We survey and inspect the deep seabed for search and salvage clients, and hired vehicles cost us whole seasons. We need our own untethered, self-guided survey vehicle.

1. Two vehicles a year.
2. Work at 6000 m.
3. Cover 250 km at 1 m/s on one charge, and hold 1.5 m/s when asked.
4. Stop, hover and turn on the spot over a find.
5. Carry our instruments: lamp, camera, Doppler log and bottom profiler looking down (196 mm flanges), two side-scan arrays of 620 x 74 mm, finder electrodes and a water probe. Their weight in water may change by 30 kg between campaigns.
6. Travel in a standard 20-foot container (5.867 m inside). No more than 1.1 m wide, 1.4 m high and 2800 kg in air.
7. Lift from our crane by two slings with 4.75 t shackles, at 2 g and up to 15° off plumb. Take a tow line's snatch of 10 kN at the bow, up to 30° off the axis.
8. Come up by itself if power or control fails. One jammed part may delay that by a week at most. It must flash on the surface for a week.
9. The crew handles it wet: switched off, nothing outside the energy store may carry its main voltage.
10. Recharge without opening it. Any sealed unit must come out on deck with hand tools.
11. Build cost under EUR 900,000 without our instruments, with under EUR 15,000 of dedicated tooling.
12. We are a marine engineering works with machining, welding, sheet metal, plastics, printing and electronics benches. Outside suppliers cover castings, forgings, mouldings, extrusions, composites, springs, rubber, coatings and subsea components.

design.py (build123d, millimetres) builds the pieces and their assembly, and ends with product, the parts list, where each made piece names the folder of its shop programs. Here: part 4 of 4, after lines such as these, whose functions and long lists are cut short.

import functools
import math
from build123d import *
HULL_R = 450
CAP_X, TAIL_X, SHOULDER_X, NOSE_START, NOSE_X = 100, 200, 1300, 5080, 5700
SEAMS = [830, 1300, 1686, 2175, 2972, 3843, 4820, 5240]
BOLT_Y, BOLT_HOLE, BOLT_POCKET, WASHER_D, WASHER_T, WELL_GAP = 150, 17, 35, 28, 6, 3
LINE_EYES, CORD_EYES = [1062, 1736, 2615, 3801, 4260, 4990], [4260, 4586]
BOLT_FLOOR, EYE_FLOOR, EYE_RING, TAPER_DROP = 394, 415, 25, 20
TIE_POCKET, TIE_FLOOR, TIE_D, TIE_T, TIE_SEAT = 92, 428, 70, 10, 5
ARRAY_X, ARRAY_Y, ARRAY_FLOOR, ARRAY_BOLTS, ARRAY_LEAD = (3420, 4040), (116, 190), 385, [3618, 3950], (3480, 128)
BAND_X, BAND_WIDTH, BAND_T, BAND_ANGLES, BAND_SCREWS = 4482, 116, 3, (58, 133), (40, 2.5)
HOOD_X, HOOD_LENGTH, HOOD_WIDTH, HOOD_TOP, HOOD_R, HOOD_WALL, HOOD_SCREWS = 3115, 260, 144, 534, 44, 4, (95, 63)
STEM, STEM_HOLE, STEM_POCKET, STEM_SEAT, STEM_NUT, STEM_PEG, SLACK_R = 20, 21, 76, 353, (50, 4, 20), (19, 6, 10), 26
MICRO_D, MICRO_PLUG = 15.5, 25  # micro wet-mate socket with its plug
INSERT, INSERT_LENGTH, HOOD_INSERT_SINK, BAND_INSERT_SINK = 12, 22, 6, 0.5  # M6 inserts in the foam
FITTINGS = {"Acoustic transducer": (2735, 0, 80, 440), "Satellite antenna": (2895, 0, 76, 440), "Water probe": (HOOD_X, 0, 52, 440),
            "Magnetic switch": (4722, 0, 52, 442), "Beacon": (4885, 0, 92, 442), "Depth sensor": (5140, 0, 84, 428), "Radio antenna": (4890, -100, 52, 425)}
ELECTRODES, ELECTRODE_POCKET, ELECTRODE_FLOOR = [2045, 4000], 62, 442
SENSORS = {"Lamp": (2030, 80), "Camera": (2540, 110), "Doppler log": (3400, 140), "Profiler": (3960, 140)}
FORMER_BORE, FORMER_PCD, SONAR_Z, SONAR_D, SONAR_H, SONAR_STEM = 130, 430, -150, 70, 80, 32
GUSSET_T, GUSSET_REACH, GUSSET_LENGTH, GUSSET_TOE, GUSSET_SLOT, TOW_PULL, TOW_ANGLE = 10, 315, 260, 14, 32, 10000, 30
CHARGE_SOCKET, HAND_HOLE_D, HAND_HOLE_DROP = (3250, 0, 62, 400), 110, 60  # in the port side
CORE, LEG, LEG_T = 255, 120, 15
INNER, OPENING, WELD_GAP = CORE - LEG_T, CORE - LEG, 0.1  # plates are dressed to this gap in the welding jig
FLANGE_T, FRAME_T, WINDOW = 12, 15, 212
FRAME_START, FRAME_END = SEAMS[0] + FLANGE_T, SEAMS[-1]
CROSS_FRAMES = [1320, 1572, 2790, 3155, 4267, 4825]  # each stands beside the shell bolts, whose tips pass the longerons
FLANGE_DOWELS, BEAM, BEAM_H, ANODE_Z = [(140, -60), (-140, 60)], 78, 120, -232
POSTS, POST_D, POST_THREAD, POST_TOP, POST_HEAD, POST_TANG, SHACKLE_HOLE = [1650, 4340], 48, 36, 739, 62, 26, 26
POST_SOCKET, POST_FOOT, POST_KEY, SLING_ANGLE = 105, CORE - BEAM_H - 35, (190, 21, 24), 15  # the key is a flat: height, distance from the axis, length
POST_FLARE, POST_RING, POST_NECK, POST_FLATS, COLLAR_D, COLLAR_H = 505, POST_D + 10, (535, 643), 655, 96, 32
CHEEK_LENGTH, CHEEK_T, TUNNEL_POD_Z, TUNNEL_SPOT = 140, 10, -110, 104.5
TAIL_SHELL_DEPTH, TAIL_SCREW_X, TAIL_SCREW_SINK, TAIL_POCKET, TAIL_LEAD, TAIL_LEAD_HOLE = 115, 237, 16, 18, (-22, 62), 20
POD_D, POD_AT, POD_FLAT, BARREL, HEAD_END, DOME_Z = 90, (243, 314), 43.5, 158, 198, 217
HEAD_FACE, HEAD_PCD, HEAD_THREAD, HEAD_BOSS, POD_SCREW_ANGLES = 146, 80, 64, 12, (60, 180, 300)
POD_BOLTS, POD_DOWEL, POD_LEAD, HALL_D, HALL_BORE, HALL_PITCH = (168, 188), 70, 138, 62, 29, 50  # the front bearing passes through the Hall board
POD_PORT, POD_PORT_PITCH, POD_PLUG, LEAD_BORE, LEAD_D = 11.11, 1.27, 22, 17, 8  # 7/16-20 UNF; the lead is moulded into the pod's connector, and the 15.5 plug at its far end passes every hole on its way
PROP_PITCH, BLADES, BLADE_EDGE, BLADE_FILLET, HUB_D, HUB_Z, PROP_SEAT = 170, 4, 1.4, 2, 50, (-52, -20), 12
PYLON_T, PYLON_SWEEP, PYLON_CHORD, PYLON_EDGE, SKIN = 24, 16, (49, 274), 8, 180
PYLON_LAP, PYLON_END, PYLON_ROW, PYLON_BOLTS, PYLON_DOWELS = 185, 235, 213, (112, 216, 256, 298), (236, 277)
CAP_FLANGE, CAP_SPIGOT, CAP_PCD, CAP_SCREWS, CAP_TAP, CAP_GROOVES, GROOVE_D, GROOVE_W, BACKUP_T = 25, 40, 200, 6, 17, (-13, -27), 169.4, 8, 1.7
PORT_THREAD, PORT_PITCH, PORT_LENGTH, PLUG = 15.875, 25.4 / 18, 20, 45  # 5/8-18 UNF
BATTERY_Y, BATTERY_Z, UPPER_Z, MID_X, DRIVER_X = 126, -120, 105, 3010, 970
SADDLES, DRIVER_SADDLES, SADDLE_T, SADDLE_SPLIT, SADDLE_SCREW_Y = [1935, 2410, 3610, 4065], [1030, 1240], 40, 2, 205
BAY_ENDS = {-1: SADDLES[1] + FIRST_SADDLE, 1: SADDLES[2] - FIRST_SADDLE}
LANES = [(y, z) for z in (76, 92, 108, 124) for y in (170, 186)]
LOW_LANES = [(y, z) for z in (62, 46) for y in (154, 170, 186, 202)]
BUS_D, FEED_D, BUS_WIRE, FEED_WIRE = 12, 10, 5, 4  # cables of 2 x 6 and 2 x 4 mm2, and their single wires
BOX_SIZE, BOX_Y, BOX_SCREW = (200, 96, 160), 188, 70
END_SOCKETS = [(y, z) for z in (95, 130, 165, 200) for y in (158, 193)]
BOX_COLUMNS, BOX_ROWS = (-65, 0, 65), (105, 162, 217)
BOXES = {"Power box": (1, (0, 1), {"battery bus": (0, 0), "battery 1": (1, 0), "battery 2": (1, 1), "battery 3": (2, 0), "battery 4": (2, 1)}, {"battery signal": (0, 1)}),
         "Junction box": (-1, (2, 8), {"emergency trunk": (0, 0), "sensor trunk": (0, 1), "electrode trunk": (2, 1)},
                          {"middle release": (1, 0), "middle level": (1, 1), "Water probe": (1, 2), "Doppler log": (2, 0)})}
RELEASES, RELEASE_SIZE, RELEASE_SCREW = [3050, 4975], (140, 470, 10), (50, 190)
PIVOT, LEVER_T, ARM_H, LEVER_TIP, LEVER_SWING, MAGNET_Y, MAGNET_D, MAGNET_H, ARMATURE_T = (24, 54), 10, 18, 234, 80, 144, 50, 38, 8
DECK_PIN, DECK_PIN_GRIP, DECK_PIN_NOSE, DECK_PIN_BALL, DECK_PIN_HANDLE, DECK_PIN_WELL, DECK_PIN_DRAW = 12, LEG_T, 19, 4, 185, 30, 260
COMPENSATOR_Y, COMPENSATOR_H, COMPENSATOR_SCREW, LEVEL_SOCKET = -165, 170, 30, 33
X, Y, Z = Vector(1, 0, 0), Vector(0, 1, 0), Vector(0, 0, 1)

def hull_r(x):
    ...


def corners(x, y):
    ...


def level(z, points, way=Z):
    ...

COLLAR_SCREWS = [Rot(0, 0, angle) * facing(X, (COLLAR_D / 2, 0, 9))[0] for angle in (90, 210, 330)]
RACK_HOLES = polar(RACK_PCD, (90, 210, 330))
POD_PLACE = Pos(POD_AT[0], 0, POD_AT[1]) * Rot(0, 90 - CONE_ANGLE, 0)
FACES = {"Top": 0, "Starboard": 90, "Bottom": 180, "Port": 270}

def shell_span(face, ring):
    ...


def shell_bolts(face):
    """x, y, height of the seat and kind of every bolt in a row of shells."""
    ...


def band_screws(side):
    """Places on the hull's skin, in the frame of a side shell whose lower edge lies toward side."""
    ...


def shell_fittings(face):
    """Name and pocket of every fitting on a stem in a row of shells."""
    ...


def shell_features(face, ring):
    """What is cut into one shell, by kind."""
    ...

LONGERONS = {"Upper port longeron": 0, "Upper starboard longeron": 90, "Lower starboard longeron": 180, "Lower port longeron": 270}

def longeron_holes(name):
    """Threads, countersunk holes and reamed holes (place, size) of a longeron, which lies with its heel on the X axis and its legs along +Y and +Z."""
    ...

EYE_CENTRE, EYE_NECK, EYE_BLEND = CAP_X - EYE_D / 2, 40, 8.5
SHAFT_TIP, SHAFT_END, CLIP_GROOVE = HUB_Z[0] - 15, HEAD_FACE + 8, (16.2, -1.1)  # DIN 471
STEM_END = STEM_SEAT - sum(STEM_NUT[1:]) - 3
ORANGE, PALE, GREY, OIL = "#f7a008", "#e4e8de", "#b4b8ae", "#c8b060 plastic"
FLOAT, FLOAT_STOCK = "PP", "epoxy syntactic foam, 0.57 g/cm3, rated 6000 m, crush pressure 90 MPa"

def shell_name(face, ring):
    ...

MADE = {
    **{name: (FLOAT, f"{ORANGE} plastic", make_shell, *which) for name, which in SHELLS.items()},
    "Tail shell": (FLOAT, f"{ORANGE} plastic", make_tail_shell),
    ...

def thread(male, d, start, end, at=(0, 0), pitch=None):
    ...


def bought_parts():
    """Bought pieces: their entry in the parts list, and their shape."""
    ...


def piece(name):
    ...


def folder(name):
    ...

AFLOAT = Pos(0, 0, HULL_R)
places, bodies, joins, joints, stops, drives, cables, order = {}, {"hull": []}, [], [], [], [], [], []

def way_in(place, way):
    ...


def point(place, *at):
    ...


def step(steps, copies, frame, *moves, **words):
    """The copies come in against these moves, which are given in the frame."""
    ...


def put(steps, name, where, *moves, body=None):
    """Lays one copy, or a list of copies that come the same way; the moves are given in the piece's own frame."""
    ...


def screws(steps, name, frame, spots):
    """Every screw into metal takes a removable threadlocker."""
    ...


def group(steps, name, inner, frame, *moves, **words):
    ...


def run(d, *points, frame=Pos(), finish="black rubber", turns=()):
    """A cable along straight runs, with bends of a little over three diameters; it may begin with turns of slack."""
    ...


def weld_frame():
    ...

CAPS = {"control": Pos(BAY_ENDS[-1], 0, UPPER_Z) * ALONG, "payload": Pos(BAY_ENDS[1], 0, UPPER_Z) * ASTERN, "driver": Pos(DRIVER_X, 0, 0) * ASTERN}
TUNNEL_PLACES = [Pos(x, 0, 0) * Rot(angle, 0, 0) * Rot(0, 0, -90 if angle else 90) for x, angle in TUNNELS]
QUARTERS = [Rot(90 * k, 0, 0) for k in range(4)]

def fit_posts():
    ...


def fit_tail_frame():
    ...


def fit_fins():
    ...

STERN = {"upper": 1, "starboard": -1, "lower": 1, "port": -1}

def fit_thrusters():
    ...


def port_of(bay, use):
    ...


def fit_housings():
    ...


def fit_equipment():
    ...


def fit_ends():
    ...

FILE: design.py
def fit_shell(face, ring):
    """A shell takes its fittings and inserts on the bench; their leads are plugged as it goes on."""
    steps, turn, (start, end) = [], Rot(FACES[face], 0, 0), shell_span(face, ring)
    over_post = face == "Top" and any(start < x < end for x in POSTS)
    copy, way = put(steps, shell_name(face, ring), turn), Z * ((POST_TOP if over_post else HULL_R) - CORE + 10)
    for name, (x, y, _, floor) in shell_fittings(face):
        if start < x < end:
            screws(steps, name, turn, [Pos(x, y, floor)])
            put(steps, "Stem nut", turn * Pos(x, y, STEM_SEAT) * Rot(180, 0, 0), Z * (STEM_SEAT - CORE + 10))
    for place in shell_features(face, ring)["inserts"]:
        screws(steps, "Insert", turn, [place * Pos(0, 0, -HOOD_INSERT_SINK if face == "Top" else -BAND_INSERT_SINK)])
    if len(steps) > 1:
        group(order, f"{face.lower()} shell {ring}", steps, turn, way)
    else:
        step(order, [copy], turn, way)


def fit_shells():
    for face in ("Top", "Bottom", "Starboard", "Port"):
        turn = Rot(FACES[face], 0, 0)
        for ring in range(1, len(SEAMS)):
            fit_shell(face, ring)
        if f"{face} array" in bought_parts():
            put(order, f"{face} array", turn, Z * 80)
        for kind in dict.fromkeys(k for *_, k in shell_bolts(face)):
            screws(order, kind, turn, [Pos(x, y, z) for x, y, z, k in shell_bolts(face) if k == kind])
        if face == "Top":
            put(order, "Tie disc", [Pos(x, 0, TIE_FLOOR) for x in SADDLES], Z * 30)
            screws(order, "Screw M10x200", turn, [Pos(x, 0, TIE_FLOOR + TIE_SEAT) for x in SADDLES])
            for x in POSTS:
                collar = Pos(x, 0, HULL_R)
                put(order, "Post collar", collar, Z * 300)
                for place in COLLAR_SCREWS:
                    screws(order, "Set screw", collar, [place * Pos(0, 0, POST_D / 2 + 20 - COLLAR_D / 2)])
            put(order, "Hood", Pos(HOOD_X, 0, 0), Z * 120)
            screws(order, "Button screw M6x25", Pos(HOOD_X, 0, 0), level(HULL_R, corners(*HOOD_SCREWS)))
        elif face != "Bottom":
            mirrored = Rot(0, 0, 180 * (face == "Port"))
            put(order, "Band", Pos(BAND_X, 0, 0) * mirrored * Rot(BAND_ANGLES[0], 0, 0), Vector(0, -100, 100))
            for place in band_screws(1 if face == "Port" else -1):
                screws(order, "Button screw M6x25", turn, [place * Pos(0, 0, BAND_T)])


def plugged(bay, use, reach=35):
    """The last corner of a cable, and its plug on a housing."""
    return [point(CAPS[bay], *port_of(bay, use), CAP_FLANGE + PLUG + r) for r in (reach, 0)]


def slack(place):
    """Two turns of lead from the side of a fitting's plug, and the start of the run beyond them, which heads along the place's -X."""
    plug, low, hook = STEM_END - MICRO_PLUG + 6, CORE - 10, (MICRO_D / 2 + SLACK_R) / 2
    fall = Z * (low - plug) / (4 * math.pi * SLACK_R)
    spots = [(Pos(0, MICRO_D / 2, plug), X), (Pos(hook, MICRO_D / 2 - hook, plug), -Y)]
    spots += [(Rot(0, 0, -90 * k) * Pos(0, -SLACK_R, plug + (low - plug) * k / 8), (fall * bool(k) - X).normalized()) for k in range(8)]
    return [((place * spot).position, Vector(way_in(place * spot, way))) for spot, way in spots], [point(place, x, -SLACK_R, low) for x in (0, -25)]


def lay_thruster_leads():
    """Moulded leads, each with three phases of 0.75 mm2 and five screened Hall wires. Their one plug is mated and locked in the open, on the driver housing's cap."""
    for turn, name in zip(QUARTERS, STERN):
        pylon = [point(POD_PLACE, x, y, POD_LEAD) for x, y in ((POD_FLAT + POD_PLUG, 0), (PYLON_LAP + 2, 0), (PYLON_ROW, -8.5), (SKIN + TAIL_SHELL_DEPTH, -8.5))]
        tail = [point(turn, p) for p in (*pylon, (700, -12, pylon[-1].Z), (800, *TAIL_LEAD), (FRAME_START + 14, *TAIL_LEAD))]
        run(LEAD_D, *tail, *plugged("driver", name, 14))
    aft, bow, side = ([point(place, x, 0, TUNNEL_POD_Z + POD_LEAD) for x in (POD_FLAT + POD_PLUG, reach)] for place, reach in zip(TUNNEL_PLACES, (138, LOW_LANES[0][0], 150)))
    turn, end = plugged("driver", "aft tunnel", 30)
    run(LEAD_D, *aft, (aft[1].X, aft[1].Y, 175), (1380, aft[1].Y, 175), (1290, turn.Y, 175), (turn.X, turn.Y, 175), turn, end)
    for name, pod, lane in (("bow tunnel", [*bow, bow[1] - X * 50], LOW_LANES[0]), ("side tunnel", [*side, *[(x, LOW_LANES[6][0], 150) for x in (side[1].X, 4600)]], LOW_LANES[6])):
        run(LEAD_D, *pod, (4380, *lane), (turn.X, *lane), *plugged("driver", name, 30))


def box_plug(use, *corner_ys):
    """The last corners of a cable, so far to port, and its plug on the inboard face of a box."""
    side, _, large, micro = next(box for box in BOXES.values() if use in box[2] | box[3])
    column, row = (large | micro)[use]
    return [Vector(MID_X + BOX_COLUMNS[column], y, BOX_ROWS[row]) for y in (*corner_ys, side * (BOX_Y - BOX_SIZE[1] / 2 - (PLUG if use in large else MICRO_PLUG)))]


def lay_harness():
    free = {(side, bay): list(zip(LANES, END_SOCKETS[:count])) for side, counts, *_ in BOXES.values() for bay, count in zip((-1, 1), counts)}

    def over_tunnel(x, y, z, rise=40):
        return (x, y, z + rise), (4590, y, z + rise), (4420, y, z)

    def to_box(d, side, *points, **words):
        """Along the next free lane of that side and bay, which spreads to a socket on the box's end."""
        x = Vector(points[-1]).X
        bay = 1 if x > MID_X else -1
        (y, z), (socket_y, socket_z) = free[side, bay].pop(0)
        spread = [(MID_X + bay * reach, side * socket_y, socket_z) for reach in (300, BOX_SIZE[0] / 2 + MICRO_PLUG)]
        run(d, *points, *(over_tunnel(x, side * y, z) if x > POSTS[1] else [(x, side * y, z)]), (MID_X + bay * 550, side * y, z), *spread, **words)

    def to_cap(d, side, k, bay, use, *points, reach=35, **words):
        """Along a low lane, straight to a housing."""
        (y, z), x, ends = LOW_LANES[k], Vector(points[-1]).X, plugged(bay, use, reach)
        run(d, *points, *(over_tunnel(x, side * y, z, 120) if x > POSTS[1] else [(x, side * y, z)]), (ends[0].X, side * y, z), *ends, **words)

    def cap_to_box(d, bay, use):
        turn, start = plugged(bay, use, 55)
        corner, end = box_plug(use, start.Y)
        run(d, start, turn, (2 * turn.X - start.X, corner.Y, corner.Z), corner, end)

    def up_to_box(d, use, y, *points):
        """From below, so far to port, to the inboard face of a box."""
        corner, end = box_plug(use, y)
        run(d, *points, (corner.X, y, 45), corner, end)

    # Power, on the port side
    packs = [(x - bay * (CAP_FLANGE + PLUG), -bay, y) for bay, x in BAY_ENDS.items() for y in (BATTERY_Y, -BATTERY_Y)]
    for k, (x, way, y) in enumerate(packs, 1):
        up_to_box(FEED_D, f"battery {k}", 60 if y > 0 else 20, (x, y, BATTERY_Z), (x + way * 75, y, BATTERY_Z))
    cap_to_box(BUS_D, "control", "battery bus")
    cap_to_box(6, "control", "battery signal")
    turn, start = plugged("driver", "drive bus", 48)
    to_cap(BUS_D, 1, 5, "control", "drive bus", start, turn, (start.X - 10, LOW_LANES[5][0], -70), reach=48)
    x = CHARGE_SOCKET[0]
    to_cap(FEED_D, 1, 3, "control", "charge", (x, STEM_END - MICRO_PLUG, 0), (x, 215, 0), reach=34)
    hose = [Vector(x, COMPENSATOR_Y, COMPENSATOR_H + RELEASE_SIZE[2] - INNER) for x in RELEASES]
    to_box(8, 1, hose[1], (RELEASES[1], COMPENSATOR_Y, 0), finish=OIL)
    # Signals, on the starboard side
    run(8, hose[0], (RELEASES[0], COMPENSATOR_Y, INNER - BOX_SIZE[2]), finish=OIL)
    run(8, plugged("control", "link")[1], plugged("payload", "link")[1])
    to_cap(6, -1, 5, "control", "driver signal", *plugged("driver", "driver signal", 30)[::-1], reach=21)
    for bay, use in (("control", "emergency trunk"), ("control", "sensor trunk"), ("payload", "electrode trunk")):
        cap_to_box(8, bay, use)
    between = lambda x: [(x, 0, -43), (x, -115, 21)]  # under the upper housing
    rising = {name: [(x, 0, 20 - CORE), *between(x)] for name, (x, _) in SENSORS.items()}
    up_to_box(6, "Doppler log", -85, *rising["Doppler log"], (CROSS_FRAMES[3], -115, 21))
    for k, bay, name, reach in ((4, "control", "Lamp", 28), (6, "payload", "Camera", 21), (4, "payload", "Profiler", 42)):
        to_cap(6, -1, k, bay, name, *rising[name], reach=reach)
    for name, side in (("Starboard array", -1), ("Port array", 1)):
        (x, z), y, ends = ARRAY_LEAD, side * (INNER + 5), plugged("payload", name, 28)
        run(6, (x, side * (ARRAY_FLOOR - MICRO_PLUG), -z), (x, y, -z), (x, y, -10), (x, side * 200, 25), (ends[0].X, side * 200, 25), *ends)
    for x in ELECTRODES:
        for face in ("Starboard", "Port"):
            turns, start = slack(Rot(FACES[face], 0, 0) * Pos(x, 0, 0))
            x_run = start[1].X
            to_box(5, -1, *start, *([(x_run, 120, 24), *between(x_run)] if face == "Port" else [(x_run, -215, 30)]), turns=turns)
    for name, (x, y, *_) in FITTINGS.items():
        turns, start = slack(Pos(x, y, 0) * Rot(0, 0, 180 * (x < MID_X)))
        if x < MID_X:
            z = 195 if name == "Acoustic transducer" else 180
            run(5, *start, (start[1].X + 25, start[1].Y, z), (CROSS_FRAMES[3], start[1].Y, z), *plugged("payload", name), turns=turns)
        elif name == "Radio antenna":
            to_cap(5, -1, 2, "payload", name, *start, turns=turns)
        elif name == "Water probe":
            run(5, *start, *box_plug(name, -60), turns=turns)
        else:
            to_box(5, -1, *start, turns=turns)
    to_box(5, -1, (FRAME_END + FRAME_T - SONAR_STEM - MICRO_PLUG, 0, SONAR_Z), (FRAME_END - 80, 0, SONAR_Z))
    coil = [[(x - r, MAGNET_Y, z) for r, z in ((MAGNET_D / 2, low), (60, low), (60, -100))] for x in RELEASES for low in [MAGNET_H / 2 + RELEASE_SIZE[2] - INNER]]
    up_to_box(6, "middle release", -85, *coil[0], (RELEASES[0] - 60, -40, -40))
    to_box(6, -1, *coil[1])
    switch = [[top + Vector(0, LEVEL_SOCKET, rise) for rise in (MICRO_PLUG - 20, 45)] for top in hose]
    up_to_box(5, "middle level", -55, *switch[0])
    to_box(5, -1, *switch[1])


def lay_lines():
    """The recovery line along the port shoulder, and the cords that hold the starboard band."""
    eyes = [(x, BOLT_Y, EYE_FLOOR + EYE_RING - TAPER_DROP * (x < SHOULDER_X)) for x in LINE_EYES]
    skin = lambda x, angle, proud: tuple(point(Rot(angle, 0, 0), x, 0, hull_r(x) + proud))
    through = [(x + dx, y, z) for x, y, z in eyes for dx in (-25, 25)]
    through[2:2] = [(x, BOLT_Y, math.sqrt(hull_r(x) ** 2 - BOLT_Y ** 2) + 14) for x in (SHOULDER_X - 100, SHOULDER_X + 30)]
    run(7, skin(850, -45, -6), skin(860, -45, 20), skin(930, -33, 16), *through, finish="#d8b890 plastic")
    cord = [(x, -BOLT_Y, EYE_FLOOR + EYE_RING) for x in CORD_EYES]
    run(14, *cord, finish="#f0e4c8 plastic")
    for k, side in enumerate((-1, 1)):
        start, end = cord[k][0] - side * 45, BAND_X + side * BAND_SCREWS[0]
        sweep = [(start + (end - start) * n / 5, 24 + (BAND_ANGLES[0] + BAND_SCREWS[1] - 24) * n / 5) for n in range(6)]
        run(5, (start, *cord[k][1:]), *[skin(x, angle, 9) for x, angle in sweep], finish="#f0e4c8 plastic")


def copies(name):
    return [AFLOAT * place * piece(name) for place in places[name]]


if __name__ == "__main__":
    for stage in (weld_frame, fit_posts, fit_tail_frame, fit_thrusters, fit_fins, fit_housings, fit_equipment, fit_ends, fit_shells, lay_thruster_leads, lay_harness, lay_lines):
        stage()
    assembly = Compound(children=[
        *copies("Top shell 1"),  # Top shell 1
        *copies("Top shell 2"),  # Top shell 2
        *copies("Top shell 3"),  # Top shell 3
        *copies("Top shell 4"),  # Top shell 4
        *copies("Top shell 5"),  # Top shell 5
        *copies("Top shell 6"),  # Top shell 6
        *copies("Top shell 7"),  # Top shell 7
        *copies("Side shell 1"),  # Side shell 1
        *copies("Starboard shell 2"),  # Starboard shell 2
        *copies("Side shell 3"),  # Side shell 3
        *copies("Side shell 4"),  # Side shell 4
        *copies("Starboard shell 5"),  # Starboard shell 5
        *copies("Starboard shell 6"),  # Starboard shell 6
        *copies("Starboard shell 7"),  # Starboard shell 7
        *copies("Bottom shell 1"),  # Bottom shell 1
        *copies("Bottom shell 2"),  # Bottom shell 2
        *copies("Bottom shell 3"),  # Bottom shell 3
        *copies("Bottom shell 4"),  # Bottom shell 4
        *copies("Bottom shell 5"),  # Bottom shell 5
        *copies("Bottom shell 6"),  # Bottom shell 6
        *copies("Bottom shell 7"),  # Bottom shell 7
        *copies("Port shell 2"),  # Port shell 2
        *copies("Port shell 5"),  # Port shell 5
        *copies("Port shell 6"),  # Port shell 6
        *copies("Port shell 7"),  # Port shell 7
        *copies("Tail shell"),  # Tail shell
        *copies("Nose fairing"),  # Nose fairing
        *copies("Nose former"),  # Nose former
        *copies("Hood"),  # Hood
        *copies("Band"),  # Band
        *copies("Tie disc"),  # Tie disc
        *copies("Lifting post"),  # Lifting post
        *copies("Post collar"),  # Post collar
        *copies("Upper port longeron"),  # Upper port longeron
        *copies("Upper starboard longeron"),  # Upper starboard longeron
        *copies("Lower starboard longeron"),  # Lower starboard longeron
        *copies("Lower port longeron"),  # Lower port longeron
        *copies("Cross frame"),  # Cross frame
        *copies("Aft bulkhead"),  # Aft bulkhead
        *copies("Front bulkhead"),  # Front bulkhead
        *copies("Nose post"),  # Nose post
        *copies("Nose gusset"),  # Nose gusset
        *copies("Lift beam"),  # Lift beam
        *copies("Sensor plate"),  # Sensor plate
        *copies("Tunnel liner"),  # Tunnel liner
        *copies("Tunnel cheek"),  # Tunnel cheek
        *copies("Tail flange"),  # Tail flange
        *copies("Tail bracket"),  # Tail bracket
        *copies("Spine"),  # Spine
        *copies("Tail web"),  # Tail web
        *copies("Fin lug"),  # Fin lug
        *copies("Fin"),  # Fin
        *copies("Tail cap"),  # Tail cap
        *copies("Towing eye"),  # Towing eye
        *copies("Pod barrel"),  # Pod barrel
        *copies("Pod bell"),  # Pod bell
        *copies("Pod head"),  # Pod head
        *copies("Pod cap"),  # Pod cap
        *copies("Propeller shaft"),  # Propeller shaft
        *copies("Right propeller"),  # Right propeller
        *copies("Left propeller"),  # Left propeller
        *copies("Spinner"),  # Spinner
        *copies("Pylon"),  # Pylon
        *copies("Tunnel strut"),  # Tunnel strut
        *copies("Hall board"),  # Hall board
        *copies("Long tube"),  # Long tube
        *copies("Short tube"),  # Short tube
        *copies("Blind cap"),  # Blind cap
        *copies("Battery cap"),  # Battery cap
        *copies("Port cap"),  # Port cap
        *copies("Slide disc"),  # Slide disc
        *copies("Tray"),  # Tray
        *copies("Driver board"),  # Driver board
        *copies("Emergency board"),  # Emergency board
        *copies("Lower saddle"),  # Lower saddle
        *copies("Middle saddle"),  # Middle saddle
        *copies("Driver saddle"),  # Driver saddle
        *copies("Yoke"),  # Yoke
        *copies("Release plate"),  # Release plate
        *copies("Clevis"),  # Clevis
        *copies("Release lever"),  # Release lever
        *copies("Drop weight"),  # Drop weight
        *copies("Weight lug"),  # Weight lug
        *copies("Shell bolt"),  # Shell bolt
        *copies("Shell bolt short"),  # Shell bolt short
        *copies("Washer screw M8x70"),  # Washer screw M8x70
        *copies("Sprung screw M8x70"),  # Sprung screw M8x70
        *copies("Sprung screw M8x120"),  # Sprung screw M8x120
        *copies("Washer screw M12x100"),  # Washer screw M12x100
        *copies("Eye bolt"),  # Eye bolt
        *copies("Eye bolt short"),  # Eye bolt short
        *copies("Screw M4x8"),  # Screw M4x8
        *copies("Screw M4x16"),  # Screw M4x16
        *copies("Screw M4x25"),  # Screw M4x25
        *copies("Screw M4x45"),  # Screw M4x45
        *copies("Screw M6x12"),  # Screw M6x12
        *copies("Screw M6x16"),  # Screw M6x16
        *copies("Screw M6x40"),  # Screw M6x40
        *copies("Screw M10x30"),  # Screw M10x30
        *copies("Screw M8x25"),  # Screw M8x25
        *copies("Screw M8x30"),  # Screw M8x30
        *copies("Screw M8x35"),  # Screw M8x35
        *copies("Screw M8x80"),  # Screw M8x80
        *copies("Screw M8x130"),  # Screw M8x130
        *copies("Screw M8x160"),  # Screw M8x160
        *copies("Screw M10x25"),  # Screw M10x25
        *copies("Flat screw M4x16"),  # Flat screw M4x16
        *copies("Flat screw M6x20"),  # Flat screw M6x20
        *copies("Flat screw M8x16"),  # Flat screw M8x16
        *copies("Flat screw M8x25"),  # Flat screw M8x25
        *copies("Flat screw M8x30"),  # Flat screw M8x30
        *copies("Flat screw M10x35"),  # Flat screw M10x35
        *copies("Screw M10x200"),  # Screw M10x200
        *copies("Pan screw M3x8"),  # Pan screw M3x8
        *copies("Button screw M6x25"),  # Button screw M6x25
        *copies("Set screw"),  # Set screw
        *copies("Tie rod"),  # Tie rod
        *copies("Trim stud"),  # Trim stud
        *copies("Timing screw"),  # Timing screw
        *copies("Lock nut M6"),  # Lock nut M6
        *copies("Lock nut M8"),  # Lock nut M8
        *copies("Wide washer"),  # Wide washer
        *copies("Washer M8"),  # Washer M8
        *copies("Disc spring stack"),  # Disc spring stack
        *copies("Lock screw"),  # Lock screw
        *copies("Post screw"),  # Post screw
        *copies("Grommet"),  # Grommet
        *copies("Insert"),  # Insert
        *copies("Stem nut"),  # Stem nut
        *copies("Post nut"),  # Post nut
        *copies("Standoff"),  # Standoff
        *copies("Dowel 6x12"),  # Dowel 6x12
        *copies("Dowel 6x16"),  # Dowel 6x16
        *copies("Dowel 6x24"),  # Dowel 6x24
        *copies("Dowel 10x24"),  # Dowel 10x24
        *copies("Lever screw"),  # Lever screw
        *copies("Lever buffer"),  # Lever buffer
        *copies("Rest screw"),  # Rest screw
        *copies("Rest nut"),  # Rest nut
        *copies("Bell O-ring"),  # Bell O-ring
        *copies("Head O-ring"),  # Head O-ring
        *copies("Cap O-ring"),  # Cap O-ring
        *copies("Backup ring"),  # Backup ring
        *copies("Stator"),  # Stator
        *copies("Rotor"),  # Rotor
        *copies("Thrust inner ring"),  # Thrust inner ring
        *copies("Thrust outer ring"),  # Thrust outer ring
        *copies("Front inner ring"),  # Front inner ring
        *copies("Front outer ring"),  # Front outer ring
        *copies("Shaft seal"),  # Shaft seal
        *copies("Shaft circlip"),  # Shaft circlip
        *copies("Bell circlip"),  # Bell circlip
        *copies("Key"),  # Key
        *copies("Rotor key"),  # Rotor key
        *copies("Pod connector"),  # Pod connector
        *copies("Pod compensator"),  # Pod compensator
        *copies("Oil plug"),  # Oil plug
        *copies("Pod anode"),  # Pod anode
        *copies("Connector"),  # Connector
        *copies("Motor socket"),  # Motor socket
        *copies("Fuse block"),  # Fuse block
        *copies("Relief valve"),  # Relief valve
        *copies("Battery module"),  # Battery module
        *copies("Battery manager"),  # Battery manager
        *copies("Contactor"),  # Contactor
        *copies("Charge relay"),  # Charge relay
        *copies("Converter"),  # Converter
        *copies("Control computer"),  # Control computer
        *copies("Inertial unit"),  # Inertial unit
        *copies("Emergency battery"),  # Emergency battery
        *copies("Recorder"),  # Recorder
        *copies("Sonar processor"),  # Sonar processor
        *copies("Modem"),  # Modem
        *copies("Finder amplifier"),  # Finder amplifier
        *copies("Compass"),  # Compass
        *copies("Lamp"),  # Lamp
        *copies("Camera"),  # Camera
        *copies("Doppler log"),  # Doppler log
        *copies("Profiler"),  # Profiler
        *copies("Junction box"),  # Junction box
        *copies("Power box"),  # Power box
        *copies("Leak probe"),  # Leak probe
        *copies("Flange grommet"),  # Flange grommet
        *copies("Compensator"),  # Compensator
        *copies("Release magnet"),  # Release magnet
        *copies("Armature"),  # Armature
        *copies("Kicker"),  # Kicker
        *copies("Deck pin"),  # Deck pin
        *copies("Corrodible link"),  # Corrodible link
        *copies("Trim plate"),  # Trim plate
        *copies("Trim shim"),  # Trim shim
        *copies("Anode"),  # Anode
        *copies("Cap anode"),  # Cap anode
        *copies("Acoustic transducer"),  # Acoustic transducer
        *copies("Satellite antenna"),  # Satellite antenna
        *copies("Water probe"),  # Water probe
        *copies("Magnetic switch"),  # Magnetic switch
        *copies("Beacon"),  # Beacon
        *copies("Depth sensor"),  # Depth sensor
        *copies("Radio antenna"),  # Radio antenna
        *copies("Electrode"),  # Electrode
        *copies("Obstacle sonar"),  # Obstacle sonar
        *copies("Charge socket"),  # Charge socket
        *copies("Starboard array"),  # Starboard array
        *copies("Port array"),  # Port array
    ])

    # Threads of made pieces that take another made piece, a rod or a large nut
    planned = {"Pod head": [thread(True, HEAD_THREAD, HEAD_END + 4, HEAD_END + HEAD_BOSS, pitch=1.5)], "Pod cap": [thread(False, HEAD_THREAD, 0, HEAD_BOSS + 3, pitch=1.5)],
               "Propeller shaft": [thread(True, 10, SHAFT_TIP, HUB_Z[0] - 2)], "Spinner": [thread(False, 10, 0, 18)],
               "Lifting post": [thread(True, POST_THREAD, POST_FOOT, CORE - BEAM_H + 10, pitch=3)],
               "Battery cap": [thread(False, 8, -CAP_SPIGOT, 14 - CAP_SPIGOT, at) for at in RACK_HOLES],
               **{name: [{**thread(False, size, 0, 0), "from": [round(v, 3) for v in point(p, 0, 0, 0)], "to": [round(v, 3) for v in point(p, 0, 0, -LEG_T)]}
                         for p, size in longeron_holes(name)[0] if size == 8] for name in LONGERONS if "Lower" in name}}
    ahead = {f"{name} propeller": 1 for name in STERN}
    turns = {"ahead": ahead, "dive": {**ahead, "lower propeller": -1}, "turn": {**ahead, "port propeller": -1, "side tunnel propeller": 1},
             "hover": {"aft tunnel propeller": 1, "bow tunnel propeller": 1}}
    spun, show = {}, [{"move": {"middle deck pin": DECK_PIN_DRAW, "bow deck pin": DECK_PIN_DRAW}, "seconds": 0.6}]
    for ways in turns.values():
        spun |= {name: spun.get(name, 0) + 720 * way for name, way in ways.items()}
        show.append({"move": {name: spun[name] for name in ways}, "seconds": 1.2, "steady": True})
    show += [{"move": {"middle release": LEVER_SWING, "bow release": LEVER_SWING}, "seconds": 0.4}, {"move": {"middle weight": 320, "bow weight": 320}, "seconds": 0.8}]

    sling, tow = point(Rot(0, SLING_ANGLE, 0), Z), point(Rot(0, 0, TOW_ANGLE), X)
    product = {
        "name": "Klavesin-1R autonomous deep-sea survey vehicle",
        "yearly": 2,
        "pieces": {**{name: {"folder": folder(name), "material": material, "finish": finish, **({"stock": FLOAT_STOCK} if material == FLOAT else {}), **({"threads": planned[name]} if name in planned else {})}
                      for name, (material, finish, *_) in MADE.items()},
                   **{name: entry for name, (entry, _) in bought_parts().items() if name in places}},
        "bodies": bodies, "joins": joins, "joints": joints, "stops": stops, "drives": drives,
        # 118 V bus, held to 40 A: four packs (7.6 kWh each; 40 A module fuses), each behind a 25 A fuse and a two-pole contactor in its own housing -> 4 mm2 -> power box -> 6 mm2 -> control housing.
        # There the 5 A fuse feeds the converter, and the 50 A fuse the drive contactor -> drive bus, 6 mm2 -> fuse block, 16 A a way -> 1.3 mm2 -> seven driver boards, each with a 10 A fuse.
        # Each fuse is 1.6 times the next or more, and three packs still bear 75 A, so a fault in the drives leaves the 24 V rail on. The battery and drive buses have 50 A connectors at both ends.
        # The charge socket reaches the bus through its own 4 mm2 cable, 30 A fuse, diode and relay, so it is dead until the charger's pilot closes that relay.
        # 30 kWh give 280 km at 1 m/s; the stern thrusters give 500 N at 1.5 m/s, against 220 of drag.
        # Each driver board feeds one motor (6 A, 9 A peak) and reads its Hall board through that thruster's lead; commands come by RS485 in the driver signal cable.
        # 24 V rail, 12 A: converter -> computer, inertial unit, lamp; by the sensor trunk and junction box Doppler log, water probe, depth sensor and sonar; by the link the payload housing.
        # Camera, profiler, both arrays, transducer and both antennas have a cable and a port each; the four electrodes share a screened trunk with nothing else.
        # Emergency rail, 2 A: the 24 V rail or the emergency battery -> 3 A fuse -> magnetic switch -> emergency board -> the four pack contactors (battery signal cable), the drive contactor,
        # the modem (link), and by the emergency trunk both release magnets and the beacon. With the switch off, nothing outside the battery housings is at 118 V.
        # Each compensator's level switch and each latch contact reaches the emergency board by its lead, the junction box and the emergency trunk.
        # Abort: any of the seven leak probes, a pack's monitor, a compensator's level switch or the watchdog opens the drive contactor and lets both weights go;
        # a faulty pack also opens its own contactor. Computer, modem and beacon stay on. The latch contacts report that both levers are shut before the deck pins are drawn.
        # If the 24 V rail dies, the emergency board aborts, drops the pack contactors and wakes the modem one minute in twenty: 0.13 A with the beacon, 46 h from 6 Ah.
        # The beacon then goes on from its own cell. A weight whose lever sticks falls when its corrodible link parts, on the fifth day; a mission lasts 78 h.
        # Oil: nine separate volumes, each filled from below, bled, and held over the sea by its own compensator: seven pods, the power box (bow compensator) and the junction box (middle one).
        # The last four of the cables are ropes; the harness is tied to the frame every 250 mm
        "cables": cables,
        "order": order, "show": show, "balances": True, "stands": False,  # it swims, hangs on its posts, or lies in a cradle
        "spec": {"grams": 2500000, "size": [NOSE_X + CAP_X, None, None], "volts": 118,  # mass in air
                 "loads": [{"on": f"Lifting post-{k}", "newtons": round(25000 / sling.Z), "way": [round(v, 3) for v in sling], "at": [x, 0, HULL_R + POST_TOP - POST_HEAD / 2]} for k, x in enumerate(POSTS, 1)]
                          + [{"on": "Towing eye-2", "newtons": TOW_PULL, "way": [round(v, 3) for v in tow], "at": [NOSE_X + EYE_CENTRE, 0, HULL_R]},
                             {"joint": "upper propeller", "newton_metres": 8}]},  # a lift at 2 g in a seaway with the slings off plumb, a tow line's snatch, and a jammed propeller
    }
